**Kick-off: Earth-observation microsatellite on its shipping base**

The national mapping agency's own satellite team needs a small Earth-observation satellite, standing on the base of its shipping container. It will replace images that the agency now buys. The team builds one a year, ships it and runs it.

**In orbit** (670 km, 98 minutes a turn, up to 36 in shadow)
- Images in four visible and near-infrared bands, 10 m or finer, at least 40 km wide. It also carries our 9 kg, 25 W short-wave infrared camera, looking the same way.
- 28 V supply, 140 W on average. It may turn to the Sun between passes.
- Turns 35° sideways within 60 s, also with any one attitude actuator dead.
- Idle spells can cool the inside to -20 °C. The battery must stay above 0 °C.

**Launch**
- 15 inch clamp band: lip 422 mm across at 15°, bolt circle 381 mm, shear lip 360 mm, two 12 mm clocking holes on the bolt circle at 22.5° and 232.5°.
- At most 210 kg, within 1.0 by 1.0 m and 1.1 m above the parting plane. Outside a 500 mm circle it may hang 100 mm below that plane.
- 8.5 g along and 8.5 g across at once. No resonance below 40 Hz.
- Electrically dead until separation. No single fault may wake it.

**On the ground**
- The base takes our existing lid, which seals on a 1,060 mm square and has eyes for two 28 mm guide posts, 530 by 560 mm from the middle. A crane lowers it without touching the satellite.
- Doors are 1.3 m wide and 1.8 m high, and the lift takes 350 kg. People push it, and a fork truck carries it on tines of 100 by 45 mm at 430 mm centres.
- Instruments and solar cells stay covered until launch day. The covers come off with nothing but a hex key.

**Cost and shop**
We aim at 2.5 million euros for parts and shop hours, without the launch. Our precision engineering workshop builds it. It has no autoclave, and its lathe takes 300 mm across.

**Design reasoning**

### What orbit and launcher ask

- **Image:** with 10 µm pixels, 10 m from 670 km needs 670 mm of focal length. I take 860 mm: 670 km × 10 µm / 860 mm = 7.8 m. A line of 6,000 pixels covers 47 km.
- **Power:** 140 W × 98 / 62 minutes of sunlight = 221 W, before charging losses.
- **Launch:** 210 kg × 9.81 × 8.5 = 17.5 kN along, and as much across. Any one piece feels 12 g.

### The choices that shape it

| Question | Taken | What loses, and why |
|---|---|---|
| Where do the cells go? | Four fold-out panels, 38 V × 3 A = 114 W each | One 780 mm face gives 114 × 0.608 / 0.368 m² = 188 W, too little. Two panels give 228 W, which leaves 3% for losses. |
| Which telescope? | Two mirrors, folded into a 286 mm barrel | A straight 860 mm lens is taller than the 740 mm body. |
| What carries the units? | A stack of trays inside a light shell | Units on the walls would have to come off with them at every checkout. |
| Which decks? | Ribbed aluminium plate | Carbon sandwich needs an autoclave or an outside supplier. Plate is heavier, but the cost aim decides. |
| Whose reaction wheels? | Our own, round a bought frameless motor | Four finished wheels would add four costly bought units. |

### From clamp band to tray stack

Twenty-four M8 screws, each tightened to 14 kN, hold the launcher ring. With the mass 0.37 m up, the worst screw sees 4 × 6,480 N m / (24 × 0.381 m) + 17.5 kN / 24 = 3.6 kN, so the joint stays shut.

The base plate is 40 mm deep under the stack and 25 mm at its rim, with 32 mm spokes outside the ring. I estimate 55 MPa in it at 8.5 g, and a rocking mode at 63 Hz if stack and shell are rigid. Both remain to be tested.

Four M8 tie rods clamp four trays, two frames and the instrument deck. The trays have a 90 mm hole grid, so units can change places. They are black, to radiate heat to the walls.

### Keeping the telescope sharp

The pupil is 156 mm, so in red light the diffraction spot is 2.44 × 0.65 µm × 5.5 = 8.7 µm, inside one pixel. In the near infrared, at 0.85 µm, it is 11 µm, a little over one. The barrel is titanium, because aluminium would grow 2.7 times as much with heat. A foil heater holds it at 30 °C. Silicone 1 to 2 mm thick lies between glass and metal. A hood and a central baffle keep stray light off the detectors, but the 91 mm hood covers (91/156)² = 34% of the pupil.

### What must turn, and what must let go

| Axis | Needs | Has |
|---|---|---|
| Panel hinge | 0.22 N m of friction, estimated | Spring: 0.83 N m stowed, 0.49 open |
| Release pin | 240 N × (0.10 + 0.15) = 60 N | Pin puller: 220 N |
| Stowed panel's lug | 3.9 kg × 83 m/s² × 379/798 = 154 N | Squeezed rubber buffers: 240 N |
| Panel lock | 4.4 kN on rebound, estimated | 7.9 mm pin: 90 MPa in shear |
| Wheel bearings | 1.1 kg × 12 g = 130 N | Two 608 bearings, 1.4 kN static each |

Springs open the panels, because a motor at each hinge would need its own drive for one movement.

With panels open, the satellite's inertia is about 26 kg m². Four wheels lie on slanted axes. With one dead, the others still give 2 × 0.04 / √3 = 0.046 N m about the roll axis. Reaching 1°/s takes 26 × 0.0175 / 0.046 = 10 s, and the whole 35° turn 45 s.

### Power that stays off

Two packs of seven 25 Ah cells hold 1,295 Wh. A 36-minute shadow takes 84 Wh, or 6%. Three switches in series separate the battery from the bus. Two follow different pairs of separation switches, and the third needs the safety plug pulled, so one fault leaves the bus dead.

### The base

The welded base has four castors for 300 kg each, and fork tubes 130 by 80 mm inside. Two guide posts reach 1,649 mm, 111 mm above the tallest antenna cap. Their tips taper over 46 mm, so the lid's eyes are centred 65 mm above that cap. With posts 100 mm shorter, the lead would be 11 mm, and the lid would still have play on the tapers as it came down over the antennas.

### Materials and processes for one a year

Nothing needs a mould.

| Pieces | Material | Process, and what it asks |
|---|---|---|
| Base and support | 6061-T6 | Laser-cut and sawn, welded. The support's seat is milled after welding. |
| Launcher ring | 6061-T6 | Milled, as 422 mm is too wide for the lathe |
| Base plate, trays, decks | 6061-T6 | Milled from plate, with 11 mm inside corners |
| Skins, panel sheets | 5052-H32 | Laser-cut flat, bonded to honeycomb |
| Red covers | 5052-H32 | Laser-cut and folded, ribs welded on |
| Wheel cases, covers | 6061-T6 | Turned, with the fits in one chucking |
| Flywheels | Stainless 303 | Turned, for mass in a small rim |
| Barrel | Titanium grade 2 | Turned from tube |
| Hinge brackets, leaves, forks | 6061-T6 | Milled, with bores that share an axis made in one jig or set-up |
| Hold-down lugs | 7075-T6 | Milled and hard anodised, because the pin slides on them |
| Domes, radomes | PPSU | Turned thin, to let radio waves through |

Radios, star tracker, gyro, torque rods, cells, glass and pin pullers are bought.

### Cables

Four trunks climb the 60 mm gap between stack and walls, and plug into the middle of each tray's sides. Each panel's two leads cross the hinge in a slack loop. Wheels, sensors, pullers and antennas have plugs, so no lead is cut to remove them.

### Assembly and service

Base and support come first, then the base plate on its ring, the fitted trays, and the instrument deck with the telescope. The upper deck is lowered onto the corner posts and plugged in through the open sides. Skins, panels and covers close the body. A skin has 14 screws, and its panel comes off first. To take out the lowest tray, everything above it must be lifted off. I accept that for a stiff stack.

### Check against the brief

- **Image:** met by calculation straight down, 7.8 m and 47 km in four bands. Turned 35° sideways, the ground is 840 km off and a pixel covers 9.8 by 12.6 m. The agency must say whether 10 m holds there too, as that takes a longer focal length. Sharpness is to be tested.
- **Infrared camera:** met, with its own opening in the upper deck.
- **28 V, 140 W:** power met when Sun-pointing: the regulator passes 25.9 V × 12 A = 311 W, against 221 W. The bus follows the battery, 25.9 V nominal. Near full, where a shadow's 6% leaves it, that is 7 × 4.1 V = 28.7 V, but nearly empty it is 7 × 3.0 V = 21 V, so the units are to be tested on a low battery. A steady 28 V is missed: unless the agency accepts this range, also for its camera, the bus needs a converter.
- **35° turn:** met by calculation, 45 s with one wheel dead.
- **Battery above 0 °C:** to be tested. Heaters switch on at 10 °C, where a pack loses 30 K × 0.2 W/K = 6 W. Its heaters give 20 W at 28 V, and 20 W × (21 / 28)² = 11 W when it is nearly empty.
- **Clamp band:** met: lip 422 mm at 15°, bolts on 381 mm, rebate 360 mm, 12 mm holes at 22.5° and 232.5°.
- **Flight mass, 210 kg:** to be weighed. With the plate decks, I estimate 187 kg.
- **Envelope:** met, 0.86 by 0.86 by 0.96 m, with the star tracker 80 mm below the plane.
- **8.5 g and 40 Hz:** to be tested, once the rocking mode is worked out with a flexible stack and shell.
- **Dead until separation:** met in the circuit, to be proved on the bench.
- **Doors, tines:** met. The whole is 1.13 by 1.17 by 1.65 m, with fork tubes at 430 mm centres.
- **Lid:** seal and posts are to size, and the posts centre the lid 65 mm above the tallest cap. Lowering is to be tested. The agency must confirm that the lid has holes for the base's two 12 mm pins.
- **Lift, 350 kg:** to be weighed, estimated at 285 kg. The other 65 kg is less than the 75 kg that lifts allow for a person, so it must ride alone, and the lid's mass is still to be asked.
- **Covers:** met for cells, telescope, infrared camera and star tracker, by hand or with 2 and 2.5 mm hex keys. The two sun sensors and the plasma probe still need caps.
- **Cost:** not costed; quotes and shop hours must be added up before release. Plate decks, our own wheels and mould-free pieces serve it.

Weak spots remain. The ends of the image line get about 38% of the pupil's light, by estimate, so their signal-to-noise ratio must be worked out. The heater cannot cool the barrel if the bay passes 30 °C: the bay's peak decides the set point and focus shim. The wheels have no vibration isolators, and need them if the calculated blur is too large. The corner antenna's match must be trimmed, and the current limiters' trip time must be proved.

design.py (build123d, millimetres) builds the pieces and their assembly, and ends with product, the parts list, where each made piece names the folder of its shop programs. Its other words: bodies: what moves as one, the first standing still; joins: how the copies of a body hold; joints: a tree, each at 0 in the pose drawn; stops: copies that meet at the end of a range; followers: pushed along until they touch; springs: their two ends; cables: drawn only; order: each copy with the way it comes from, and how far; show: about six seconds of the product at work; bends: pressed aside as the other moves; yearly: how many are made in a year; spec: the ratings, loads, sizes and flows of such a product; drives: what moves each axis; tolerances: datums, sizes and fits that matter, by piece. Part 1 of 6:

FILE: design.py
"""Earth-observation microsatellite with four stowed solar panels, on the base of its shipping container."""

import math

from build123d import *


# Fasteners
PITCH = {3: 0.5, 4: 0.7, 5: 0.8, 6: 1, 8: 1.25, 10: 1.5, 12: 1.75}
CLEAR = {3: 3.4, 4: 4.5, 5: 5.5, 6: 6.6, 8: 8.5, 10: 11, 12: 13}
CAP_HEAD = {3: (5.5, 2.5), 4: (7, 3), 5: (8.5, 4), 6: (10, 5), 8: (13, 6)}  # ISO 4762: across, key
HEX_HEAD = {4: (7, 2.8, 3.2), 5: (8, 3.5, 4.7), 6: (10, 4, 5.2), 8: (13, 5.3, 6.8), 10: (16, 6.4, 8.4)}  # flats, bolt, nut
LEAD_IN = 0.5
TERMINAL_T, TERMINAL_WIRE = 0.8, (11.8, 0, 2)  # ring terminal: its ring, and where its wire leaves
DOWEL_D, DOWEL_SUNK, DOWEL_SEAT, DOWEL_ROOM, SMALL_DOWEL_D = 6, 10, 6.05, 8, 4
WASHER = {4: (9, 4.3, 0.8), 5: (10, 5.3, 1)}  # ISO 7089
VENT_D, HEATER_T, BLANKET_T = 2, 0.3, 1.5

# Connectors
ROUND_PLUG_LENGTH, ROUND_SOCKET_TAIL = 34, 12  # M12, IEC 61076-2-101
SENSOR_PLUG, COAX_PLUG = (8, 10, 6, 20), (6.35, 8, 4, 14)  # M8, IEC 61076-2-104, and SMA: thread, outside, engaged, length
SOCKET_STUB, SENSOR_STUB = 8, 13

# Castors
CASTOR_D, CASTOR_W, CASTOR_H, CASTOR_TRAIL = 160, 40, 195, 55
CASTOR_PLATE, CASTOR_HOLES, CASTOR_T = (110, 140), (80, 105), 4
CASTOR_HUB, CASTOR_AXLE, CASTOR_RACE, CASTOR_RACE_H = 59, 12, 86, 14
CASTOR_AT = [(-428, -440), (-428, 440), (428, -440), (428, 440)]  # the two on the right are braked
CASTOR_SWIVEL = [220, 220, 140, 140]
PEDAL_AT, PEDAL_LENGTH, PEDAL_DOWN, PEDAL_TRAVEL = (48, -33), 55, 70, 45

# Container base
PLATE_T = 6
SOLE, SOLE_WINDOW = (970, 1020), 720
EDGE_BREAK = 0.2  # on cut edges of pieces that are too large to tumble
WEB_Z, WEB_H = CASTOR_H + PLATE_T, 114
END_WEB_Y, SIDE_WEB_X = 468, 444
WEB_RIB, END_RIB_X, SIDE_RIB_Y, LASHING_HOLE, LASHING_DROP = 30, (115, 325), 265, 14, 10
FORK_TUBE, FORK_WALL, FORK_LENGTH, FORK_X = (140, 90), 5, 970, 215
FLOOR_Z = WEB_Z + WEB_H
DOUBLER, CROSS_WEB_Y = (2 * FORK_X - FORK_TUBE[0], 300, 12), 67  # between the fork tubes, under the support
CROSS_WEB_H, DOUBLER_Z = FORK_TUBE[1] - DOUBLER[2], FLOOR_Z - DOUBLER[2]
RIM, RIM_TUBE, RIM_WALL, RIM_Z = 1024, (50, 100), 4, FLOOR_Z + PLATE_T
LEDGE, LEDGE_BAR, LEDGE_Z = 1060, (45, 8), RIM_Z + RIM_TUBE[1]
SEAL_W, SEAL_T, SEAL_Z = 43, 6, LEDGE_Z + LEDGE_BAR[1]
LID_PIN_D, LID_PIN_H, LID_PIN_AT = 12, 18, (-507, -80)
SOCKET_D, SOCKET_H, SOCKET_DEPTH, SOCKET_AT, SOCKET_HEEL = 50, 56, 45, (530, -560, 328), (-75, -25)
POST_D, POST_WALL, POST_LENGTH, POST_TIP = 28, 4, 1260, 50  # the whole taper stands above the tallest antenna cap
EARTH_AT = [(-100, -262), (-300, -430)]  # under the base plate, on the floor plate
TOW_TUBE, TOW_WALL, TOW_LENGTH, TOW_Z = (100, 70), 5, 100, 255
TOW_PIN_D, TOW_PIN_X, TOW_PIN_LENGTH, TOW_RING = 12, 30, 185, (56, 40)
TOW_CLIP_WIRE, TOW_CLIP_LENGTH, TOW_CLIP_HOLE, TOW_CLIP_Z = 2.5, 45, 3, -TOW_TUBE[0] - 2

# Red support
FOOT, FOOT_HOLES, SUPPORT_T, SUPPORT_TURN = (264, 164), (190, 90), 12, 45
COLUMN, COLUMN_WALL, COLUMN_H = (250, 150), 6, 92
TABLE_D, TABLE_Z = 430, RIM_Z + SUPPORT_T + COLUMN_H
DRUM_D, DRUM_WALL, DRUM_H, DRUM_Z = 330, 5, 91, TABLE_Z + SUPPORT_T
SEAT_D, SEAT_BORE, SEAT_Z = 410, 300, DRUM_Z + DRUM_H
DRUM_RIB, DRUM_RIBS = 36, 6
SEAT_SPIGOT_H, GUIDE_PIN_D, GUIDE_PIN_H, GUIDE_PIN_CONE, GUIDE_PIN_SHANK = 3, 11.6, 24, (3, 14), (8, 10)

# Launcher interface: a 15 inch clamp-band ring. Its lower face is the parting plane; the band that grips
# its lip, the band's release and the push-off springs are the launcher's and stay there
LIP_D, LIP_T, LIP_ANGLE = 422, 4, 15
LAUNCHER_CIRCLE, LAUNCHER_BOLTS, LAUNCHER_BOLT_START = 381, 12, 7.5  # these bolts hold it on the ground only
RING_D, RING_BORE, RING_H, RING_Z = 406, 356, 40, SEAT_Z + SUPPORT_T
RING_REBATE = (360, 4)  # takes the launcher's shear lip, or the support's spigot
KEY_HOLE, KEY_ANGLES = (12, 26), (22.5, 232.5)  # for the launcher's clocking pins, or the support's guide pins; they fit one way only
RING_SCREWS, RING_SCREW_SINK, RING_THREAD = 24, 24, (8, 21)  # tightened to 14 kN; 15.6 kN in launch, and they yield at 22
SEPARATION_ANGLE, SEPARATION_SWITCHES = -7.5, 4

# Body
BODY, BODY_H, BODY_Z = 780, 740, RING_Z + RING_H
TOP = BODY_Z + BODY_H
SKIN_T, SKIN_W = 2, 766
WALL, WALL_CORE, WALL_LINER = (716, 685), 10, 0.5  # the sandwich behind each skin
CORE = BODY - 2 * SKIN_T
CORNER_BEVEL, CORNER_POST = 3, 25
CORNER_POST_AT, POST_SCREW_SINK = (CORE - CORNER_POST) / 2, 7
SKIN_SCREW_PITCH, SKIN_SCREWS, SKIN_SCREW_Z = 146, 6, (BODY_Z + 13, TOP - 10)
STRIP_BAR, STRIP_LENGTH, STRIP_SCREW_Z = (10, 2), 732, [731 + 138 * i for i in range(5)]
GUSSET_X, GUSSET_T, GUSSET_R, GUSSET_DROP = (300, 365), 2, 10, 48  # V legs on both faces of the near lower corner; they carry the ball antenna
CUTTER_R = 11  # inside corners of the large milled pieces

# Base plate
BASE_T, BASE_H, BASE_FLOOR, BASE_RIB = 25, 40, 4, 8  # at its rim, and under the stack
BASE_SPOKE = 32  # outside the ring: 55 MPa at 8.5 g along and across; with a rigid stack and shell the body rocks at 63 Hz
BASE_HUB_R, BASE_RING_R, BASE_SQUARE, BASE_CORNER = 32, (173, 203), 310, 546
WALL_FOOT = BODY_Z + BASE_T
GUTTER = (60, 358, 320, 374)  # pockets under the harness gap: along the side from, to; outward from, to
BALL_AT = (-350, -350)
GUTTER_HOLES, GUTTER_HOLE_D = [(350, -105), BALL_AT], 22  # for the star tracker and the corner antenna
PANEL_SOCKET_AT = (112, -350)

# Tray stack: anodised black, so that it radiates its heat to the walls; joint faces and rib tops stay bare
TRAY, TRAY_BEVEL, TRAY_WALL, TRAY_FLOOR, TRAY_RIB, TRAY_RIB_TOP = 636, 36, 5, 3, 4, 14
GRID, CELLS = 90, 7
SHALLOW_H, DEEP_H, FRAME_H, FRAME_WALL, CORNER_BOSS = 50, 94, 76, 6, 552
TIE_AT, TIE_LENGTH, TIE_DEPTH, TIE_HOLE = 286, 450, 14, 9
STACK_DOWELS, STACK_DOWEL_LENGTH = [(302, 270), (-302, -270)], 16
SOCKET_NOTCH, SOCKET_DROP, COAX_NOTCH, COAX_X = (42.5, 21), 13, (24, 16), 110
SOCKET_HOLES, SOCKET_SHELL, SOCKET_BODY, SCREW_LOCK_H = 47.04, (38.4, 8), (41.3, 10.7), 6  # 25-way D-sub, IEC 60807-3
POWER_Z = BODY_Z + BASE_H
COMPUTER_Z = POWER_Z + SHALLOW_H + FRAME_H
RADIO_Z = COMPUTER_Z + SHALLOW_H
ATTITUDE_Z = RADIO_Z + SHALLOW_H
FRAME_Z = (POWER_Z + SHALLOW_H, ATTITUDE_Z + DEEP_H)
DECK_T, DECK_Z = 25, FRAME_Z[1] + FRAME_H  # metal on metal: the stack takes the heat of processor and scanner
BAY_Z = DECK_Z + DECK_T
STACK_JOINTS = sorted([POWER_Z, COMPUTER_Z, RADIO_Z, ATTITUDE_Z, *FRAME_Z, DECK_Z])
DECK_CABLE_HOLE = (-90, -270)
SOCKET_Z = [POWER_Z + SHALLOW_H - SOCKET_DROP, RADIO_Z - SOCKET_DROP, ATTITUDE_Z - SOCKET_DROP, FRAME_Z[1] - SOCKET_DROP]
PLUG, PLUG_PORT = (40, 26, 14), 22

# Equipment on the grid
SLOT_AT, SLOT_HOLES, SLOT = (135, -180), (2 * GRID, GRID), (200, 110)
UNIT_LENGTH, UNIT_H, UNIT_FOOT, UNIT_PORT, TWIN_PORTS = 160, 33, 4, 23, (-6, 6)
BOARD_T, BOARD_SPACER = 1.6, 5
CELL, CELL_COUNT, CELL_TERMINAL, CELL_TERMINAL_X = (148, 26.5, 91), 7, (20, 16, 3), 55
BLOCK_INSIDE, BLOCK_OUTSIDE, BLOCK_H, BLOCK_FLOOR, BLOCK_FOOT = (162, 210), (168, 230), 62, 4, 6
PRESSURE_T, PRESSURE_SCREW_X, PRESSURE_SCREW_LENGTH = 6, 37, 12  # two screws at each end press the cells with 3 kN, and take up 4 either way
PACK_LID_T, PACK_LID_ROOM, PACK_LID_HOLES, PACK_LID_SINK = 9.5, (134, 188, 7.5), (120, 220), 5
CELL_VENT, GAS_CHANNEL, LEAD_CHANNEL = (24, 10), 32, (24, 42)  # the leads leave the lid between these distances from its middle
STRAP_T, SEPARATOR_T, GUARD, GUARD_Z, GUARD_SCREW_X = 2, 1, (140, 34, 8), 25, 62
# Pads and blanket leave a pack 0.2 W a kelvin: it keeps 15 C in a stack at -22 C with 7 W of its heaters' 20
PACK_PAD_D, PACK_PAD_T, PACK_HEATER, PACK_HEATER_Z, PACK_HEM_Z = 11, 4, (200, 50), 10, 17
CELL_PITCH = CELL[1] + SEPARATOR_T
CELL_STACK = CELL_COUNT * CELL_PITCH + SEPARATOR_T
ROD_D, ROD_SPAN, COIL_D, ROD_HEIGHT, CLAMP_T, CLAMP_FOOT = 12, 3 * GRID, 24, 18, 12, 6
SCANNER_AT, SCANNER_LENS_AT, SCANNER_LENS_D = (135, 180), (135, 140), 86
COMPUTER_PLUG = (-70, 0)
D_SUB_LOCKS, D_SUB_HOLE = {"E": 25, "A": 33.3}, 3.2  # IEC 60807-3, between the screw locks of each shell size
POWER_BOARD, POWER_BOARD_AT = (200, 226), (1.5 * GRID, -1.5 * GRID)  # its middle screw; the two controllers lie on what is more than a square
POWER_PLUGS = {"trunk 4": (-67, 15), "trunk 3": (-22, 15), "trunk 2": (23, 15), "trunk 1": (68, 15), "switches": (30, -31),
               "regulator": (72, -31), "battery 1": (76, -53), "battery 2": (76, -73), "umbilical": (32, -89)}

# Reaction wheels
WHEEL_TILT, WHEEL_RADIUS, WHEEL_HEIGHT = 54.7, 185, 68  # tetrahedral set
WHEEL_D, WHEEL_ROOM, WHEEL_PILOT, WHEEL_CIRCLE = 156, 132, 140, 148
CASE_FLOOR, CASE_STEP, CASE_H, COVER_TOP = 10, 21, 28, 36
WHEEL_BEARING, WHEEL_BEARING_Z = (8, 22, 7), (-15, 42)  # 608
WAVE_WASHER, THRUST_T, ROTOR_FLOAT = (21.6, 17.8, 1), 2, 0.03
THRUST_Z = WHEEL_BEARING_Z[1] + WHEEL_BEARING[2]
JOURNAL_D, BEARING_SEAT_D = WHEEL_BEARING[0] + 0.004, WHEEL_BEARING[1] + 0.02  # k5; the outer rings slide
MOTOR_OD, MOTOR_STACK, MOTOR_LEN, MOTOR_GAP_D, MOTOR_GAP, MOTOR_BORE, MOTOR_RIM = 40, 8, 15.2, 25.5, 0.4, 17, 1.5
FLYWHEEL_D, FLYWHEEL_RIM_BORE, FLYWHEEL_RIM_H, FLYWHEEL_WEB, FLYWHEEL_Z = 128, 106, 23, 4, 32
FLYWHEEL_PILOT, FLYWHEEL_CIRCLE = 12, 26
TRIM_CIRCLE, TRIM_HOLES, TRIM_DEPTH = (FLYWHEEL_D + FLYWHEEL_RIM_BORE) / 2, 8, 7
WHEEL_SEAL_Z, WHEEL_SEAL_ROOT, WHEEL_SEAL_GROOVE = 24.75, 137, 2.7
DRIVER_D, DRIVER_BORE, DRIVER_CIRCLE, DRIVER_SPACER = 100, 44, 88, 5
DRIVER_PLUG_R, DRIVER_LEAD_Z = (42, 38), 23  # the motor's leads are soldered into the board, and run 8 under the flywheel
FEEDTHROUGH_X, FEEDTHROUGH_FLANGE, FEEDTHROUGH_EARS = 38, (16, 30, 3), [(0, -11), (0, 11)]
CHEEK_T, CHEEK_SIDE, CHEEK_FOOT = 12, GRID / math.sqrt(2), 10
CHEEK_SCREWS = (GRID * math.sqrt(2), 2 * GRID * math.sqrt(2))
WHEEL_MOUNT = math.sqrt((WHEEL_CIRCLE / 2) ** 2 - CHEEK_SIDE**2)

# Imager: a Ritchey-Chretien of 860 focal length and 156 pupil; heights from its feet
# Its spot has an rms radius of 3 um on the axis and 7 at the ends of the line
IMAGER_AT, IMAGER_OPENING, IMAGER_FOOT_R, IMAGER_DOWEL_R, PAD_D, PAD_T, PAD_SEAT, PAD_SINK = (-205, -205), 124, 99, 78, 22, 6, 23, 4
BARREL_D, BARREL_WALL, BARREL_H, HEATER_H, HEATER_Z = 186, 3, 286, 262, 26
BARREL_SCREW_START, BARREL_DOWEL_START, BARREL_DOWEL_LENGTH = 105, 75, 10
BARREL_PILOT, SPIGOT_H, MIRROR_CELL_T, MIRROR_CELL_BORE = BARREL_D - 2 * BARREL_WALL - 0.2, 14, 14, 166
MIRROR_D, MIRROR_HOLE, MIRROR_Z, MIRROR_T, MIRROR_R, MIRROR_CONIC = 160, 78, 21, 16, 834, -1.89
SECONDARY_D, SECONDARY_Z, SECONDARY_T, SECONDARY_R, SECONDARY_CONIC = 84, 274, 11.5, 705, -25.8
MIRROR_BOND, SECONDARY_BOND, LENS_BOND = 1.5, 2, 1  # silicone between glass and aluminium
LAND_H, MIRROR_PLAY, GLASS_PLAY = 2, 0.1, 0.15  # a short land centres each glass while its silicone cures: inside the primary, and round the others
# The baffle's mouth and the holder's hood leave no straight way from the ground to any pixel
BAFFLE_TOP, BAFFLE_MOUTH, BAFFLE_FLANGE, BAFFLE_CIRCLE, BAFFLE_SCREW_SINK, HOOD_Z, HOOD_WALL = 165, 60, 100, 90, 4.5, 220, 1.5
LENSES = [(72, 10, 4, 152), (68, 45, 8, -230)]  # diameter, height of the flat face, thickness, radius
SPIDER_H, SPIDER_WINDOW, SPIDER_VANE, SPIDER_HUB, SPIDER_BOSS, SPIDER_RELIEF, VANE_ANGLES = 18, 164, 3, 64, (26, 28), (96, 5), (45, 165, 285)
HOLDER_STEM, HOLDER_FLOOR, HOLDER_BOSS, HOLDER_CIRCLE, FOCUS_SHIM_T = 12, 4, (50, 6), 42, 2
# Collimation: three set screws shift the secondary's holder up to 0.75 any way; three lapped spacers set its tilt and spacing, and three screws clamp it on them
HOLDER_SHIFT, CENTRING_Z, CENTRING_SCREW, SPACER = 0.75, 23.5, (4, 8), (9, 3)
FOCAL_D, FOCAL_BORE, FOCAL_DEPTH, FOCAL_FLOOR, FOCAL_FLANGE, FOCAL_CIRCLE = 96, 88, 102, 4, (120, 6), 108
SPLITTER, DETECTOR = (66, 22, 40), (72, 3, 12)

# Upper deck
UPPER_T, UPPER_FLOOR, UPPER_RIM, UPPER_RIB = 20, 5, 16, 8  # underside
LIFT_AT, UPPER_CORNER = 362, 670  # M10 eye bolts, DIN 580, on upright slings from a spreader
COLLAR_D, COLLAR_BORE, COLLAR_H, COLLAR_FOOT, COLLAR_CIRCLE, COLLAR_SCREWS = 205, 196, 40, (244, 8), 226, 8
COLLAR_MOUTH = (170, 11)  # an inner flange takes the lid's screws
LIDS = {"imager": (COLLAR_D, 6, 186, 6), "scanner": (120, 3, 106, 3)}  # diameter, thickness, screw circle, screws
GASKET_T, GASKET_SQUEEZED = 1.5, 1.25
LID_SCREW, LID_TURNS = (4, 12), 18
DOME_AT, DOME_ARM_TURN = [(277, -255), (-290, 135)], [180, 0]
STAND_D, STAND_H, STAND_BASE, STAND_FLANGE, STAND_CIRCLE, NECK_CIRCLE = 68, 63, (90, 6), (100, 7), 50, 86
STAND_SCREW_START, STAND_VENT_D, STAND_VENT_Z, STAND_VENTS = 50, 10, 17, (215, 245)
NECK_D, NECK_H, NECK_BASE, NECK_TOP, COAX_BORE = 32, 50, 5, 10, 10.3
STRUT_R, STRUT_ANGLE, NECK_TURN = 28, -40, (120, 0)
HORN_THREAD = (12, 26)
HOOP_D, HOOP_W, HOOP_T, HOOP_ARM = 224, 5, 2, 190
DOME_VENT_D, DOME_VENT_CIRCLE = 4, 114  # between the neck's flange and the dome's wall
DOME_D, DOME_TOP_D, DOME_H, DOME_BOSS = 137, 84, 62, (12, 4)
DOME_WALL, DOME_CROWN = 2, 1.5  # the crown is 0.07 of a wave thick and costs 0.25 dB; the stay and its screw are plastic too
STAY_W, STAY_T, STAY_KNEE, STAY_R = 12, 4, (46, 172), 12
MAST_D, MAST_BORE, MAST_BASE, MAST_CIRCLE = 46, 20, (64, 5), 34
MAST_AT = {"command": (40, 235), "helix": (165, 255), "telemetry": (230, -50)}
MAST_TOP = {"command": (100, 84, 114), "helix": (90, 90, 98), "telemetry": (66, 92, 104)}  # flange, from, to
COMMAND_TIER = (84, 78, 21)  # the upper tier of that mast's seat: foot, top, height
CAP = {"command": (68, 59, 64), "helix": (76, 24, 120), "telemetry": (44, 44, 54)}  # foot, top, height
CAP_ROOM = {"command": (40, 40, 58), "helix": (69, 28, 98), "telemetry": (38, 38, 51)}
# M3 screws in a cap's foot are run down into a groove round its radome
CAP_SCREWS = {"command": (16, [270]), "helix": (8, [0, 90, 180, 270]), "telemetry": (8, [270])}  # length, angles
CAP_SCREW_Z, CAP_GROOVE, CAP_PLAY, CAP_TURNS = 5.5, (3.4, 1.4), 0.4, 4
# Inside the antennas: axial-mode helices for 2.2 GHz on the masts, and for 8.2 GHz in the horns
WINDING_WIRE, WINDINGS = 1.5, {"mast": (30, 17, 3.5), "telemetry": (30, 17, 2), "horn": (12, 8, 3)}  # diameter, pitch, turns
RADOME_D, RADOME_BORE, RADOME_FOOT, RADOME_H, MAST_BOSS = 36, 31.6, 11, {"command": 49, "helix": 75, "telemetry": 49}, 3
HORN_THROAT, HORN_MOUTH, HORN_H, HORN_WALL = 30, 62, 42, 2
FEED_D, FEED_LENGTH, FEED_NOSE, FEED_PIN, FEED_CUP = 9.5, 135, (6, 16), (1.3, 3), 4
JACK_FLANGE, JACK_HOLES, JACK_PIN, JACK_SEAT = (17.5, 17.5, 2), (12.7, 12.7), 6, 1.4
RADOME_SCREW_CIRCLE = 56  # under the helix mast's flange
CAP_WALL, CAP_PIN, CAP_PIN_Z, CAP_PIN_TURN = 3, (8, 53), 44, 150
CAP_BOSS, CAP_BOSS_X, CAP_BOSS_THREAD = (25, 17), 25.5, (5, 6)  # the cone at the pin's root, and the spot face that it is screwed onto
MAGNETOMETER_AT, MAGNETOMETER, MAGNETOMETER_HEAD = (-130, 285), (60, 44, 36), (22, 14)
SUN_SENSOR_AT, SUN_SENSOR, SUN_SENSOR_Z, SUN_SENSOR_CANT = (321, -335), (40, 30, 8), 17, 16
CANT_W, CANT_LENGTH, CANT_T, CANT_LEG = 28, 68, 6, 12  # its slanted bracket
SIGHT, SIGHT_SPIGOT, SIGHT_RISE = (9, 24), (3, 3.5), 30
PROBE_AT, PROBE_H, PROBE_FOOT, PROBE_SLEEVE, PROBE_POST = (315, 280), 66, (28, 14), (8, 52), (-44, 16)
LEAD_HOLE_D = 10

# Under the body
TRACKER_AT, TRACKER_HOLES, TRACKER, TRACKER_CAP = (275, -185), (100, 76), (78, 78, 72), (87, 87, 42)
TRACKER_CANT, TRACKER_DROP = 50, 44  # it looks this far off the open panels' normal, and so clear of the Sun
WEDGE_T, WEDGE_FOOT, WEDGE_SCREWS = 10, 6, (-44, 54)
ARRAY_SENSOR_AT = (200, 347)  # the sun sensor that looks the way of the open panels
PATCH_AT, PATCH = (200, -347), (50, 50, 12)  # navigation antennas, toward the zenith
DISH_D, DISH_NECK, DISH_T, DISH_BORE, BALL_D, BALL_BAND = 44, 34, 22, 12.5, 48, 3  # the ball hangs under a small ground cone
# The ball's stem in PTFE carries the 50 ohm line on to the gap, which is trimmed on the bench to match 2.03 to 2.29 GHz
BALL_CONE, BALL_GAP, STEM_D, STEM_LENGTH, STEM_THREAD, INSULATOR_CUP, INSULATOR_THREAD = (20, 2), 2, 4, 39, 10, 22, (12, 37)
DISH_BRACKET_T, DISH_BRACKET_Z = 16, SKIN_SCREW_Z[0] - GUSSET_DROP
SAFETY_AT, UMBILICAL_AT, UMBILICAL_CAP_LENGTH = (-295, -362), (-266, -362), 62

# Solar panels and their covers
PANEL_W, PANEL_H, PANEL_SKIN, PANEL_CORE, PANEL_Y, PANEL_Z = 540, 682, 1, 16, -403, 590  # the panels lie under their covers
PANEL_T, FILM_T = PANEL_CORE + 2 * PANEL_SKIN, 0.2
INSERT, INSERT_HOLES = (80, 60), (50, 36)
SOLAR_CELL, SOLAR_PITCH, STRING_CELLS, STRINGS, STRING_PITCH = (80, 39.5, 0.5), 40.5, 16, 6, 86
BUS_STRIP, BUS_LEAD_X, BUS_LEAD_HOLE = (510, 8, 0.5), (100, 112), 6
BUS_Y = (STRING_CELLS * SOLAR_PITCH + BUS_STRIP[1]) / 2
COVER_W, COVER_H, COVER_T, COVER_R, COVER_Y, COVER_Z, COVER_SIDE = 580, 705, 1.5, 1.5, -432, 575, 28
COVER_TAB, COVER_DEPTH, COVER_LIP, COVER_RIB, COVER_RIB_T, COVER_KNOB_AT = 84, 41, 26, 12, 2, (-60, -310)
# A cover lies on six coned studs beside its panel, hangs on the upper two, and is screwed into the necks of the middle two
STUD_D, STUD_H, STUD_NECK, STUD_THREAD = 14, -COVER_Y - COVER_T - BODY / 2, 8, (6, 9)
STUD_X, STUD_Z = (COVER_W - STUD_D) / 2 - COVER_T - 0.5, (625, 895, COVER_Z + COVER_H - COVER_T - STUD_D / 2)
THUMB_SCREW, THUMB_DEPTH, THUMB_TURNS, CLINCH_HOLE = (4, 8), 22, 5, 5.4
COVER_PULL, CAP_LIFT = 850, 300

# Panel hinge, x along it
HINGE_Y, HINGE_Z, HINGE_PIN_D, HINGE_OPEN = -389, 552, 8, 90
KNUCKLE_X, KNUCKLE_R, QUADRANT_R, QUADRANT_T, QUADRANT_END, LEAF_T = (24, 42), 13, 27, 7.5, -68, 10
LUG_X, BRACKET_FOOT, BRACKET_BAY, BRACKET_NOTCH, BRACKET_WALL = (43.2, 53), 10, 12, (10, 23), (32, 40)
BRACKET_SCREWS = [(x, y) for x in (-14, 14) for y in (18, 49)]
HINGE_SHANK, STOP_AT, STOP_FACE = HINGE_PIN_D - 0.03, (28, 18), 10
SPRING_WIRE, SPRING_R, SPRING_TURNS, SPRING_PITCH, SPRING_LEGS, SPRING_WIND = 2.2, 10, 16.25, 2.7, (38, 26), 220
SPRING_X, SPRING_HOLE, ARBOR_D = SPRING_TURNS * SPRING_PITCH / 2, SPRING_WIRE + 1, 16.5
# The lock takes 4.4 kN as the panel rebounds from its stop
LOCK_R, LOCK_ANGLE, LOCK_STROKE, LOCK_D, LOCK_HOLE, LOCK_HEAD, LOCK_STEM, LOCK_SLEEVE = 20, 40, 5, 8, 8.5, 17, 4, (12, 34)
LOCK_SPRING_D, LOCK_SPRING_WIRE, LOCK_SPRING_FITTED, LOCK_SPRING_FREE, LOCK_SPRING_COILS = 7, 0.6, 13, 28, 8
LOCK_GAP, LOCK_THREAD, LOCK_TAIL = LUG_X[0] - KNUCKLE_X[1], 18, 13

# Hold-down
FORK, FORK_EAR, FORK_SLOT, FORK_SLOT_Z, FORK_MOUTH = (48, 37, 42), (31, 13, 6), 8, 18, 1.5
FORK_GAP, FORK_SHIFT = 1, 1.5  # a panel can be pushed this far past its pin; the fork is set to its lug by this much either way
SEAT_SCREW, SEAT_SCREW_X, SEAT_GROOVE = (5, 12, 1.25), 9, 2  # once the pin is in, this cone is run up to its groove: it centres the nose and takes side loads
RELEASE_BUSH, PANEL_DOWEL_X, PANEL_DOWEL_LENGTH = (8, 6), 30, 20
RELEASE_Y, RELEASE_Z, RELEASE_D, RELEASE_STROKE, FORK_SWITCH_Z = 21, 30, 6, 12, 9
PULLER_D, PULLER_LENGTH = 20, 58
LUG_W, LUG_NECK, LUG_NOSE = 72, 28, (5, 20, 29)
LUG_SLOT = (RELEASE_D + 6, RELEASE_D + 2 * FORK_GAP)  # a hot panel grows 1.5 more than the body
SWITCH_LENGTH, FORK_SWITCH_LENGTH = 20, 44
PULLER_LEAD_HOLE, PULLER_HOLE_D, FORK_LEAD_HOLE = (-170, -360), 14, (48, 1255)  # the leads' plugs pass their bushes
# Four squeezed snubbers press a stowed panel's lug on its pin with 240 N, so that it stays seated to 13 g
SNUBBER_D, SNUBBER_H, SNUBBER_X, SNUBBER_Z = 20, 15, 235, (630, 1240)

ON_FLOOR = (Align.CENTER, Align.CENTER, Align.MIN)
HANGING = (Align.CENTER, Align.CENTER, Align.MAX)
UP, DOWN = (0, 0, 1), (0, 0, -1)
SIDES = [Rot(0, 0, 90 * k) for k in range(4)]  # front, right, rear, left


def facing(point, outward):
    """A place on a face whose normal is outward."""
    return Location(Plane(point, z_dir=outward))


def upright(y, z):
    """Stands a flat piece on the front side, its top face outward."""
    return Pos(0, y, z) * Rot(90, 0, 0)


def polar(radius, angle):
    return radius * math.cos(math.radians(angle)), radius * math.sin(math.radians(angle))


def circle(diameter, count, start=0, about=(0, 0)):
    points = [polar(diameter / 2, start + 360 * i / count) for i in range(count)]
    return [(about[0] + x, about[1] + y) for x, y in points]


def corners(length, width, about=(0, 0)):
    return [(about[0] + a * length / 2, about[1] + b * width / 2) for a, b in ((-1, -1), (1, -1), (1, 1), (-1, 1))]


def level(points, z, outward=UP):
    return [facing((x, y, z), outward) for x, y in points]


def all_sides(places):
    return [side * place for side in SIDES for place in places]


def octagon(across, bevel):
    half, short = across / 2, across / 2 - bevel
    return [(half, -short), (half, short), (short, half), (-short, half), (-half, short), (-half, -short), (-short, -half), (short, -half)]


def drill(places, d, depth):
    with Locations(*places):
        Cylinder(d / 2, depth, align=HANGING, mode=Mode.SUBTRACT)


def tap(places, d, depth):
    """Blind threads, drilled three pitches deeper."""
    drill(places, d, depth)
    drill(places, round(d - PITCH[d], 1), depth + 3 * PITCH[d])


def turn(points):
    """Revolves an outline of (diameter, z) about z."""
    with BuildSketch(Plane.XZ) as outline:
        Polygon(*[(d / 2, z) for d, z in points], align=None)
    revolve(outline.sketch, Axis.Z)


def sleeve(outside, bore, z0, z1):
    turn([(bore, z0), (outside, z0), (outside, z1), (bore, z1)])


def hexagon(flats, z, height, mode=Mode.ADD):
    with BuildSketch(Plane.XY.offset(z)) as outline:
        RegularPolygon(flats / 2, 6, major_radius=False)
    extrude(outline.sketch, height, mode=mode)


def block(x0, x1, y0, y1, z0, z1, mode=Mode.ADD):
    with Locations(((x0 + x1) / 2, (y0 + y1) / 2, z0)):
        Box(x1 - x0, y1 - y0, z1 - z0, align=ON_FLOOR, mode=mode)


def rounded(points, radius):
    with BuildSketch(mode=Mode.PRIVATE) as outline:
        Polygon(*points, align=None)
        fillet(outline.vertices(), radius)
    return outline.sketch


def pocket(outlines, floor, depth):
    extrude([Pos(0, 0, floor) * face for outline in outlines for face in outline.faces()], depth, dir=UP, mode=Mode.SUBTRACT)


def dowel_seats(first, second):
    """In a piece's underside: a reamed hole, and a slot that points at it."""
    drill(level([first], 0, DOWN), DOWEL_SEAT, DOWEL_ROOM)
    with BuildSketch() as outline:
        with Locations(second):
            SlotCenterToCenter(2, DOWEL_SEAT, rotation=math.degrees(math.atan2(first[1] - second[1], first[0] - second[0])))
    extrude(outline.sketch, DOWEL_ROOM, mode=Mode.SUBTRACT)


# Standard parts


def make_cap_screw(d, length):
    across, key = CAP_HEAD[d]
    with BuildPart() as screw:
        turn([(0, -length), (d, -length), (d, 0), (across, 0), (across, d), (0, d)])
        hexagon(key, 0.45 * d, d, Mode.SUBTRACT)
    return screw.part


def make_button_screw(d, length):
    with BuildPart() as screw:
        turn([(0, -length), (d, -length), (d, 0), (1.9 * d, 0), (1.9 * d, 0.1 * d), (1.5 * d, 0.37 * d), (0.8 * d, 0.55 * d), (0, 0.55 * d)])
        hexagon(0.63 * d, 0.22 * d, d, Mode.SUBTRACT)
    return screw.part


def make_bolt(d, length):
    with BuildPart() as bolt:
        Cylinder(d / 2, length, align=HANGING)
        hexagon(HEX_HEAD[d][0], 0, HEX_HEAD[d][1])
    return bolt.part


def make_set_screw(d, length):
    with BuildPart() as screw:
        Cylinder(d / 2, length, align=HANGING)
        hexagon(d / 2, -0.4 * d, d, Mode.SUBTRACT)
    return screw.part


def make_nut(d):
    with BuildPart() as nut:
        hexagon(HEX_HEAD[d][0], 0, HEX_HEAD[d][2])
        Hole(d / 2)
    return nut.part


def make_ring(outside, bore, height):
    """A washer, spacer, tube or, with no bore, a rod."""
    with BuildPart() as ring:
        sleeve(outside, bore, 0, height)
    return ring.part


def make_dowel(length, d=DOWEL_D):
    with BuildPart() as dowel:
        Cylinder(d / 2, length, align=ON_FLOOR)
        chamfer(dowel.edges().filter_by(GeomType.CIRCLE), LEAD_IN)
    return dowel.part


def make_cone_screw(d, length, flat):
    """ISO 4027, about the apex of its 90 degree point."""
    top = flat / 2 + length
    with BuildPart() as screw:
        turn([(0, flat / 2), (flat, flat / 2), (d, d / 2), (d, top), (0, top)])
        hexagon(d / 2, top - 0.6 * d, d, Mode.SUBTRACT)
    return screw.part


def make_thumb_screw():
    d, length = THUMB_SCREW
    with BuildPart() as screw:
        turn([(0, -length), (d - 0.8, -length), (d, 0.4 - length), (d, 0), (15.2, 0), (16, 0.4), (16, 3.1), (15.2, 3.5), (0, 3.5)])
    return screw.part


def make_clinch_nut():
    with BuildPart() as nut:
        turn([(4, -0.9), (CLINCH_HOLE, -0.9), (CLINCH_HOLE, 0), (7.9, 0), (7.9, 2), (4, 2)])
    return nut.part


def make_knurled_nut():
    with BuildPart() as nut:
        turn([(4, 0), (8, 0), (8, 5.2), (16, 5.2), (16, 9.2), (4, 9.2)])
    return nut.part


def make_r_clip():
    """Its straight leg lies along x, through the tow pin."""
    grip, loop, bend, y = (TOW_PIN_D + TOW_CLIP_WIRE) / 2 + 0.05, 2.4 * TOW_CLIP_WIRE, 2 * TOW_CLIP_WIRE, 3.2 * TOW_CLIP_WIRE
    x = math.sqrt((grip + bend) ** 2 - y**2)
    back = -x - math.sqrt((bend + loop) ** 2 - (y - loop) ** 2)
    on_loop, on_pin, tip = loop / (loop + bend), grip / (grip + bend), TOW_CLIP_LENGTH + back - loop - TOW_CLIP_WIRE / 2
    with BuildPart() as clip:
        with BuildLine() as wire:
            run = Line((tip, 0), (back, 0))
            for end in ((back - on_loop * (x + back), loop + on_loop * (y - loop)), (-on_pin * x, on_pin * y), (on_pin * x, on_pin * y), (x + 0.77 * bend, y - 0.64 * bend)):
                run = TangentArc(run @ 1, end, tangent=run % 1)
        with BuildSketch(Plane.YZ.offset(tip)):
            Circle(TOW_CLIP_WIRE / 2)
        sweep(path=wire.line)
    return clip.part


def make_e_clip(groove, outside, thickness):
    with BuildPart() as clip:
        sleeve(outside, groove, 0, thickness)
        block(0, outside, -0.42 * groove, 0.42 * groove, 0, thickness, Mode.SUBTRACT)
    return clip.part


def make_lead_bush(hole, length=3):
    """Lines a hole that cables pass."""
    with BuildPart() as bush:
        turn([(hole - 2, -length), (hole - 0.1, -length), (hole - 0.1, 0), (hole + 3, 0), (hole + 3, 1), (hole - 2, 1)])
    return bush.part


def make_ring_terminal():
    """For M4; the wire leaves along +x."""
    with BuildPart() as terminal:
        with BuildSketch():
            Circle(4.25)
            Rectangle(7.6, 3.4, align=(Align.MIN, Align.CENTER))
            Circle(2.15, mode=Mode.SUBTRACT)
        extrude(amount=TERMINAL_T)
        with BuildSketch(Plane.YZ.offset(7)):
            with Locations((0, TERMINAL_WIRE[2])):
                Circle(2)
        extrude(amount=TERMINAL_WIRE[0] - 7)
    return terminal.part


def make_tie_rod():
    with BuildPart() as rod:
        Cylinder(4, TIE_LENGTH, align=HANGING)
    return rod.part


def make_bearing_inner_ring():
    bore, _, width = WHEEL_BEARING
    with BuildPart() as ring:
        turn([(bore, 0), (12.5, 0), (12.5, width / 3), (11.3, width / 2), (12.5, 2 * width / 3), (12.5, width), (bore, width)])
    return ring.part


def make_bearing_outer_ring():
    """With the balls and shields."""
    _, outside, width = WHEEL_BEARING
    with BuildPart() as ring:
        turn([(12.6, 0.3), (18, 0.3), (18, 0), (outside, 0), (outside, width), (18, width), (18, width - 0.3), (12.6, width - 0.3),
              (12.6, 2 * width / 3), (11.4, width / 2), (12.6, width / 3)])
    return ring.part


def make_wave_washer(outside, bore, height):
    return make_ring(outside, bore, height)


def make_cable_plug(d, outside, engaged, length):
    """The socket that it is screwed onto ends at z = 0; its cable leaves toward -z."""
    with BuildPart() as plug:
        turn([(0, 0), (d, 0), (d, engaged), (outside, engaged), (outside, 6 - length), (outside - 3, -length), (0, -length)])
    return plug.part


def make_castor_plate():
    crown = CASTOR_T + CASTOR_RACE_H + CASTOR_T + 0.2
    with BuildPart() as plate:
        with BuildSketch():
            RectangleRounded(*CASTOR_PLATE, 10)
            with GridLocations(*CASTOR_HOLES, 2, 2):
                Circle(CLEAR[10] / 2, mode=Mode.SUBTRACT)
        extrude(amount=-CASTOR_T)
        turn([(0, -CASTOR_T), (62, -CASTOR_T), (79, -10.3), (14, -10.3), (14, -crown), (21, -crown), (14, -crown - 3.6), (0, -crown - 3.6)])  # race and king pin
    return plate.part


def make_castor_fork(braked=False):
    top, axle = -CASTOR_T - CASTOR_RACE_H, CASTOR_D / 2 - CASTOR_H
    nose = [(PEDAL_AT[0] + 2, PEDAL_AT[1] - 7), (PEDAL_AT[0] + 7, PEDAL_AT[1] + 1)] if braked else [(CASTOR_RACE / 2, top - CASTOR_RACE_H)]
    with BuildPart() as fork:
        with BuildSketch(Plane.YZ):
            with Locations((0, top - CASTOR_H)):
                RectangleRounded(CASTOR_HUB + 2 * CASTOR_T, 2 * CASTOR_H, 10)
                RectangleRounded(CASTOR_HUB, 2 * CASTOR_H - 2 * CASTOR_T, 6, mode=Mode.SUBTRACT)
        extrude(amount=CASTOR_D, both=True)
        with BuildSketch(Plane.XZ):
            Polygon((CASTOR_RACE / 2, top), (-CASTOR_RACE / 2, top), (-CASTOR_TRAIL - 16, axle), (-CASTOR_TRAIL - 8, axle - 16),
                    (-CASTOR_TRAIL + 10, axle - 14), *nose, align=None)
        extrude(amount=CASTOR_D, both=True, mode=Mode.INTERSECT)
        if braked:
            with Locations(Location((PEDAL_AT[0], 0, PEDAL_AT[1]), (90, 0, 0))):
                Cylinder(2.5, CASTOR_HUB + 2 * CASTOR_T + 2)  # the pedal's rivet
        turn([(0, top), (CASTOR_RACE, top), (79, top + 7), (0, top + 7)])
        drill([facing((0, 0, 0), UP)], 14.2, 40)
        with Locations(Location((-CASTOR_TRAIL, 0, axle), (90, 0, 0))):
            Cylinder(CASTOR_AXLE / 2, CASTOR_HUB + 2 * CASTOR_T + 19)
        for side in (-1, 1):
            with BuildSketch(Plane((-CASTOR_TRAIL, side * (CASTOR_HUB / 2 + CASTOR_T), axle), (1, 0, 0), (0, side, 0))):
                RegularPolygon(9, 6, major_radius=False)
            extrude(amount=8)
    return fork.part


def make_brake_pedal():
    """About its rivet."""
    with BuildPart() as pedal:
        with BuildSketch(Plane.XZ):
            Rectangle(PEDAL_LENGTH, 3, rotation=-PEDAL_DOWN, align=(Align.MIN, Align.CENTER))
            Circle(4)
            Circle(2.6, mode=Mode.SUBTRACT)
        extrude(amount=CASTOR_HUB / 2 - 0.4, both=True)
    return pedal.part


def make_castor_hub():
    bore, rim, end = CASTOR_AXLE + 0.2, CASTOR_W / 2 - 2, CASTOR_HUB / 2 - 0.2
    half = [(bore, end), (26, end), (26, 8), (106, 8), (106, rim), (122, rim)]
    with BuildPart() as hub:
        turn(half + [(d, -z) for d, z in reversed(half)])
    return hub.part


def make_castor_tyre():
    with BuildPart() as tyre:
        sleeve(CASTOR_D, 122, -CASTOR_W / 2, CASTOR_W / 2)
        fillet(tyre.edges().filter_by(GeomType.CIRCLE).group_by(SortBy.RADIUS)[-1], 7)
    return tyre.part


# Container base: TIG-welded aluminium

CASTOR_BOLTS = [point for at in CASTOR_AT for point in corners(*CASTOR_HOLES, at)]
SUPPORT_BOLTS = [tuple((Rot(0, 0, SUPPORT_TURN) * Pos(x, y)).position)[:2] for x, y in corners(*FOOT_HOLES)]
LAUNCHER_BOLTS_AT = circle(LAUNCHER_CIRCLE, LAUNCHER_BOLTS, LAUNCHER_BOLT_START)
KEYS_AT = [polar(LAUNCHER_CIRCLE / 2, angle) for angle in KEY_ANGLES]
SEAT_SPIGOT_D = RING_REBATE[0] - 0.2


def make_plate(length, width, thickness):
    with BuildPart() as plate:
        Box(length, width, thickness, align=ON_FLOOR)
    return plate.part


def break_edges():
    """Chamfers the rims of the lowest and the highest face."""
    rims = edges().group_by(Axis.Z)
    chamfer(rims[0] + rims[-1], EDGE_BREAK)


def make_sole_plate():
    with BuildPart() as sole:
        with BuildSketch():
            RectangleRounded(*SOLE, 10)
            RectangleRounded(SOLE_WINDOW, SOLE_WINDOW, 40, mode=Mode.SUBTRACT)
        extrude(amount=PLATE_T)
        break_edges()
        drill(level(CASTOR_BOLTS, PLATE_T), CLEAR[10], PLATE_T)
    return sole.part


def make_end_web():
    with BuildPart() as web:
        with BuildSketch():
            Rectangle(2 * (SIDE_WEB_X + PLATE_T), WEB_H)
            with Locations(*[(x, (WEB_H - FORK_TUBE[1]) / 2) for x in (-FORK_X, FORK_X)]):
                Rectangle(FORK_TUBE[0] + 0.6, FORK_TUBE[1], mode=Mode.SUBTRACT)
        extrude(amount=PLATE_T)
        break_edges()
    return web.part


def make_side_web():
    return make_plate(2 * END_WEB_Y, WEB_H, PLATE_T)


def make_web_rib():
    with BuildPart() as rib:
        Box(WEB_RIB, WEB_H, PLATE_T, align=ON_FLOOR)
        drill(level([(0, -LASHING_DROP)], PLATE_T), LASHING_HOLE, PLATE_T)
    return rib.part


def make_floor_doubler():
    with BuildPart() as doubler:
        Box(*DOUBLER, align=ON_FLOOR)
        break_edges()
        drill(level(SUPPORT_BOLTS, DOUBLER[2]), CLEAR[10], DOUBLER[2])
    return doubler.part


def make_cross_web():
    return make_plate(DOUBLER[0], CROSS_WEB_H, PLATE_T)


def make_box_tube(size, wall, length):
    with BuildPart() as tube:
        with BuildSketch():
            Rectangle(*size)
            Rectangle(size[0] - 2 * wall, size[1] - 2 * wall, mode=Mode.SUBTRACT)
        extrude(amount=length)
    return tube.part


def make_fork_tube():
    with BuildPart() as tube:
        add(make_box_tube(FORK_TUBE, FORK_WALL, FORK_LENGTH))
        break_edges()
    return tube.part


def make_floor_plate():
    with BuildPart() as floor:
        Box(RIM, RIM, PLATE_T, align=ON_FLOOR)
        break_edges()
        drill(level(SUPPORT_BOLTS, PLATE_T), CLEAR[10], PLATE_T)
        drill(level(EARTH_AT[1:], PLATE_T), 4, PLATE_T)
    return floor.part

def mitred(length, width, height):
    """A bar along x whose long edge lies toward -y."""
    with BuildSketch() as plan:
        Polygon((-length / 2, -width / 2), (length / 2, -width / 2), (length / 2 - width, width / 2), (width - length / 2, width / 2), align=None)
    extrude(plan.sketch, height / 2, both=True)


def make_rim_tube():
    with BuildPart() as tube:
        mitred(RIM, *RIM_TUBE)
        Box(RIM, RIM_TUBE[0] - 2 * RIM_WALL, RIM_TUBE[1] - 2 * RIM_WALL, mode=Mode.SUBTRACT)
        drill([facing((0, RIM_TUBE[0] / 2, 0), (0, 1, 0))], 5, RIM_WALL)  # vent for welding
    return tube.part


def make_seal_ledge():
    with BuildPart() as ledge:
        mitred(LEDGE, *LEDGE_BAR)
    return ledge.part


def make_lid_seal():
    with BuildPart() as seal:
        with BuildSketch():
            Rectangle(LEDGE, LEDGE)
            Rectangle(LEDGE - 2 * SEAL_W, LEDGE - 2 * SEAL_W, mode=Mode.SUBTRACT)
            with Locations(LID_PIN_AT, (-LID_PIN_AT[0], -LID_PIN_AT[1])):
                Circle(LID_PIN_D / 2 + 4, mode=Mode.SUBTRACT)
        extrude(amount=SEAL_T)
    return seal.part


def make_lid_pin():
    with BuildPart() as pin:
        turn([(0, 0), (LID_PIN_D, 0), (LID_PIN_D, LID_PIN_H - 6), (5, LID_PIN_H), (0, LID_PIN_H)])
    return pin.part


def make_post_socket():
    heel, radius = -RIM / 2 - SOCKET_AT[1], SOCKET_D / 2
    with BuildPart() as socket:
        with BuildSketch():
            Polygon((SOCKET_HEEL[0], heel), (SOCKET_HEEL[0], heel - 12), (-10, -radius), (radius, -radius), (radius, 10), (SOCKET_HEEL[1], heel), align=None)
            fillet(vertices().filter_by_position(Axis.Y, -radius, 10), 16)
        extrude(amount=SOCKET_H)
        drill(level([(0, 0)], SOCKET_H), POST_D + 0.3, SOCKET_DEPTH)
        drill([facing((radius, 0, SOCKET_H - 20), (1, 0, 0))], 6, radius)
    return socket.part


def make_guide_post():
    return make_ring(POST_D, POST_D - 2 * POST_WALL, POST_LENGTH)


def make_post_tip():
    pilot = POST_D - 2 * POST_WALL - 0.2
    with BuildPart() as tip:
        turn([(0, -20), (pilot - 2, -20), (pilot, -19), (pilot, 0), (POST_D, 0), (POST_D, 4), (6, POST_TIP), (0, POST_TIP)])
    return tip.part


def make_tow_socket():
    with BuildPart() as socket:
        add(make_box_tube(TOW_TUBE, TOW_WALL, TOW_LENGTH))
        drill([facing((TOW_TUBE[0] / 2, 0, TOW_PIN_X), (1, 0, 0))], TOW_PIN_D + 0.5, TOW_TUBE[0])
    return socket.part


def make_tow_ring():
    return make_ring(*TOW_RING, PLATE_T)


def make_tow_pin():
    tip = TOW_CLIP_Z - 8
    top = tip + TOW_PIN_LENGTH
    with BuildPart() as pin:
        turn([(0, tip), (TOW_PIN_D - 2, tip), (TOW_PIN_D, tip + 1), (TOW_PIN_D, 0), (15, 0), (15, top - 14), (24, top - 14), (24, top - 2), (20, top), (0, top)])
        drill([facing((TOW_PIN_D / 2, 0, TOW_CLIP_Z), (1, 0, 0))], TOW_CLIP_HOLE, TOW_PIN_D)
    return pin.part


# Red support


def make_support_foot():
    with BuildPart() as foot:
        with BuildSketch():
            RectangleRounded(*FOOT, 6)
        extrude(amount=SUPPORT_T)
        drill(level(corners(*FOOT_HOLES), SUPPORT_T), 10, SUPPORT_T)
    return foot.part


def make_support_column():
    return make_box_tube(COLUMN, COLUMN_WALL, COLUMN_H)


def make_support_table():
    with BuildPart() as table:
        sleeve(TABLE_D, 100, 0, SUPPORT_T)
        break_edges()
    return table.part


def make_support_drum():
    return make_ring(DRUM_D, DRUM_D - 2 * DRUM_WALL, DRUM_H)


def make_support_rib():
    return make_plate(DRUM_RIB, DRUM_H, PLATE_T)


def make_support_seat():
    top = SUPPORT_T + SEAT_SPIGOT_H
    with BuildPart() as seat:
        turn([(SEAT_BORE, 0), (SEAT_D, 0), (SEAT_D, SUPPORT_T), (SEAT_SPIGOT_D, SUPPORT_T), (SEAT_SPIGOT_D, top - LEAD_IN),
              (SEAT_SPIGOT_D - 2 * LEAD_IN, top), (SEAT_BORE, top)])
        drill(level(LAUNCHER_BOLTS_AT, SUPPORT_T), CLEAR[6], SUPPORT_T)
        drill(level(KEYS_AT, SUPPORT_T), GUIDE_PIN_SHANK[0], SUPPORT_T)
    return seat.part


def make_guide_pin():
    """Catches the hanging satellite 4 off its place, and has it in line before its face and switches touch."""
    (hole, length), (tip, cone) = GUIDE_PIN_SHANK, GUIDE_PIN_CONE
    shank = hole + 0.04
    with BuildPart() as pin:
        turn([(0, -length), (hole - 1, -length), (shank, 1 - length), (shank, 0), (GUIDE_PIN_D, 0), (GUIDE_PIN_D, GUIDE_PIN_H - cone), (tip, GUIDE_PIN_H), (0, GUIDE_PIN_H)])
    return pin.part


# Structure

LIP_ROOT = LIP_T + (LIP_D - RING_D) / 2 * math.tan(math.radians(LIP_ANGLE))
RING_SCREWS_AT = circle(LAUNCHER_CIRCLE, RING_SCREWS)
SEPARATION_AT = circle(LAUNCHER_CIRCLE, SEPARATION_SWITCHES, SEPARATION_ANGLE)
TIES_AT = corners(2 * TIE_AT, 2 * TIE_AT)
POSTS_AT = corners(2 * CORNER_POST_AT, 2 * CORNER_POST_AT)
SKIN_SCREW_X = [SKIN_SCREW_PITCH * (i - (SKIN_SCREWS - 1) / 2) for i in range(SKIN_SCREWS)]
SKIN_ROWS = {SKIN_SCREW_Z[0]: [*SKIN_SCREW_X, -GUSSET_X[0], GUSSET_X[0]], SKIN_SCREW_Z[1]: SKIN_SCREW_X}
SKIN_HOLES = [(x, z) for z, row in SKIN_ROWS.items() for x in row]
STUDS_AT = [(x, z) for x in (-STUD_X, STUD_X) for z in STUD_Z]
ARRAY_SENSOR = Pos(*ARRAY_SENSOR_AT) * Rot(180, 0, 0)
PATCHES = [side * Pos(*PATCH_AT) * Rot(180, 0, 0) for side in SIDES[1::2]]
WEDGE_SCREWS_AT = [(TRACKER_AT[0] + hand * TRACKER_HOLES[0] / 2, TRACKER_AT[1] + y) for hand in (-1, 1) for y in WEDGE_SCREWS]
NODES = [(GRID * (i - 2.5), GRID * (j - 2.5)) for i in range(CELLS - 1) for j in range(CELLS - 1)]


def skin_screws(z, datum):
    return [facing((x, -CORE / 2, z - datum), (0, -1, 0)) for x in SKIN_ROWS[z]]


def ears(size, at=(0, 0)):
    """Where a small sensor's two screws lie."""
    return [(at[0] + hand * (size[0] / 2 + 6), at[1]) for hand in (-1, 1)]


UNDER_SCREWS = [place * Pos(*ear) for place, size in [(ARRAY_SENSOR, SUN_SENSOR), *[(patch, PATCH) for patch in PATCHES]] for ear in ears(size)]


def socket_screws(z, y=-TRAY / 2):
    return [facing((x, y, z), (0, -1, 0)) for x in (-SOCKET_HOLES / 2, SOCKET_HOLES / 2)]


def make_launcher_ring():
    with BuildPart() as ring:
        turn([(RING_BORE, 0), (LIP_D, 0), (LIP_D, LIP_T), (RING_D, LIP_ROOT), (RING_D, RING_H), (RING_BORE, RING_H)])
        tap(level(LAUNCHER_BOLTS_AT, 0, DOWN), 6, 16)
        drill(level([(0, 0)], 0, DOWN), *RING_REBATE)
        drill(level(KEYS_AT, 0, DOWN), *KEY_HOLE)
        drill(level(RING_SCREWS_AT, 0, DOWN), CLEAR[8], RING_H)
        drill(level(RING_SCREWS_AT, 0, DOWN), 14, RING_SCREW_SINK)
        drill(level(SEPARATION_AT, 0, DOWN), 8, SWITCH_LENGTH + 4)
        drill(level(SEPARATION_AT, 0, DOWN), 6.8, RING_H)
    return ring.part


def base_pockets():
    """The pockets between the eight ribs, inside and outside the launcher ring."""
    with BuildSketch(mode=Mode.PRIVATE) as pockets:
        Polygon(*octagon(2 * BASE_SQUARE, 2 * BASE_SQUARE - BASE_CORNER), align=None)
        Circle(BASE_RING_R[1], mode=Mode.SUBTRACT)
        with PolarLocations(0, 4, angular_range=180):
            Rectangle(2 * BODY, BASE_SPOKE, mode=Mode.SUBTRACT)
        Circle(BASE_RING_R[0])
        Circle(BASE_HUB_R, mode=Mode.SUBTRACT)
        with PolarLocations(0, 4, angular_range=180):
            Rectangle(2 * BODY, BASE_RIB, mode=Mode.SUBTRACT)
        fillet(pockets.vertices(), CUTTER_R)
    x0, x1, y0, y1 = GUTTER
    gutters = [rounded(corners(x1 - x0, y1 - y0, (hand * (x0 + x1) / 2, -(y0 + y1) / 2)), CUTTER_R) for hand in (-1, 1)]
    return [pockets.sketch, *all_sides(gutters)]


def make_base_plate():
    with BuildPart() as plate:
        with BuildSketch():
            Polygon(*octagon(CORE, CORNER_BEVEL), align=None)
        extrude(amount=BASE_T)
        with BuildSketch():
            Polygon(*octagon(2 * GUTTER[2], TRAY_BEVEL), align=None)
        extrude(amount=BASE_H)
        pocket(base_pockets(), BASE_FLOOR, BASE_H)
        tap(level(TIES_AT, BASE_H), 8, TIE_DEPTH + 2)
        tap(level(RING_SCREWS_AT, 0, DOWN), *RING_THREAD)
        tap(all_sides(level([(x, HINGE_Y + y) for x, y in BRACKET_SCREWS], 0, DOWN)), 6, 16)
        tap(all_sides(skin_screws(SKIN_SCREW_Z[0], BODY_Z)), 4, 9.5)
        drill(level(POSTS_AT, 0, DOWN), CLEAR[6], BASE_T)
        drill(level(POSTS_AT, 0, DOWN), 11, POST_SCREW_SINK)
        drill(level(SEPARATION_AT, 0, DOWN), LEAD_HOLE_D, BASE_H)
        drill(all_sides(level([(STOP_AT[0], HINGE_Y + STOP_AT[1])], 0, DOWN)), LEAD_HOLE_D, BASE_T)
        drill(level(STACK_DOWELS, BASE_H), DOWEL_D, DOWEL_SUNK + 1)
        drill(level(GUTTER_HOLES, 0, DOWN), GUTTER_HOLE_D, BASE_FLOOR)
        drill(level([SAFETY_AT, UMBILICAL_AT], 0, DOWN) + all_sides(level([PANEL_SOCKET_AT], 0, DOWN)), 12, BASE_FLOOR)
        drill(level(EARTH_AT[:1], 0, DOWN) + UNDER_SCREWS, 4, BASE_FLOOR)
        tap(level(WEDGE_SCREWS_AT, 0, DOWN), 4, 8)
        drill([ARRAY_SENSOR, *PATCHES], LEAD_HOLE_D, BASE_FLOOR)
    return plate.part


def grid_cells(keep=lambda x, y: True):
    """The pockets between a tray's ribs; those in the corners are triangles."""
    size, last, cells = GRID - TRAY_RIB, (CELLS - 1) / 2 * GRID, []
    for x, y in [(GRID * i - last, GRID * j - last) for i in range(CELLS) for j in range(CELLS)]:
        points = [p for p in corners(size, size, (x, y)) if abs(p[0]) + abs(p[1]) < 2 * last + 1]
        cells += [rounded(points, CUTTER_R)] if keep(x, y) else []
    return cells


def tray_room(wall):
    return rounded(octagon(TRAY - 2 * wall, TRAY - 2 * wall - CORNER_BOSS), CUTTER_R)


def tray_blank(height):
    with BuildSketch() as outline:
        Polygon(*octagon(TRAY, TRAY_BEVEL), align=None)
    extrude(outline.sketch, height)
    drill(level(TIES_AT, height), TIE_HOLE, height)
    dowel_seats(*STACK_DOWELS)


def make_tray(height):
    with BuildPart() as tray:
        tray_blank(height)
        drill(level(STACK_DOWELS, height), DOWEL_D, DOWEL_SUNK + 1)
        pocket([tray_room(TRAY_WALL)], TRAY_RIB_TOP, height)
        pocket(grid_cells(), TRAY_FLOOR, TRAY_RIB_TOP)
        for x, (width, depth) in ((0, SOCKET_NOTCH), (COAX_X, COAX_NOTCH)):
            with Locations(*all_sides([Pos(x, -TRAY / 2, height)])):
                Box(width, 4 * TRAY_WALL, depth, align=HANGING, mode=Mode.SUBTRACT)
        drill(level(NODES, TRAY_RIB_TOP), 5, TRAY_RIB_TOP)
        drill(level(SEPARATION_AT, TRAY_FLOOR), LEAD_HOLE_D, TRAY_FLOOR)
        drill(all_sides(socket_screws(height - SOCKET_DROP)), 3, TRAY_WALL)
    return tray.part


def make_shallow_tray():
    return make_tray(SHALLOW_H)


def make_deep_tray():
    return make_tray(DEEP_H)


def make_interface_frame():
    with BuildPart() as frame:
        tray_blank(FRAME_H)
        drill(level(STACK_DOWELS, FRAME_H), DOWEL_D, DOWEL_SUNK + 1)
        pocket([tray_room(FRAME_WALL)], 0, FRAME_H)
        drill([facing((x * GRID, TRAY / 2, FRAME_H / 2), (0, 1, 0)) for x in (1.5, 2.5)], 5, FRAME_WALL)  # torque rod
    return frame.part


IMAGER_FEET = circle(2 * IMAGER_FOOT_R, 3, 45)
IMAGER_DOWELS = circle(2 * IMAGER_DOWEL_R, 2, 135)
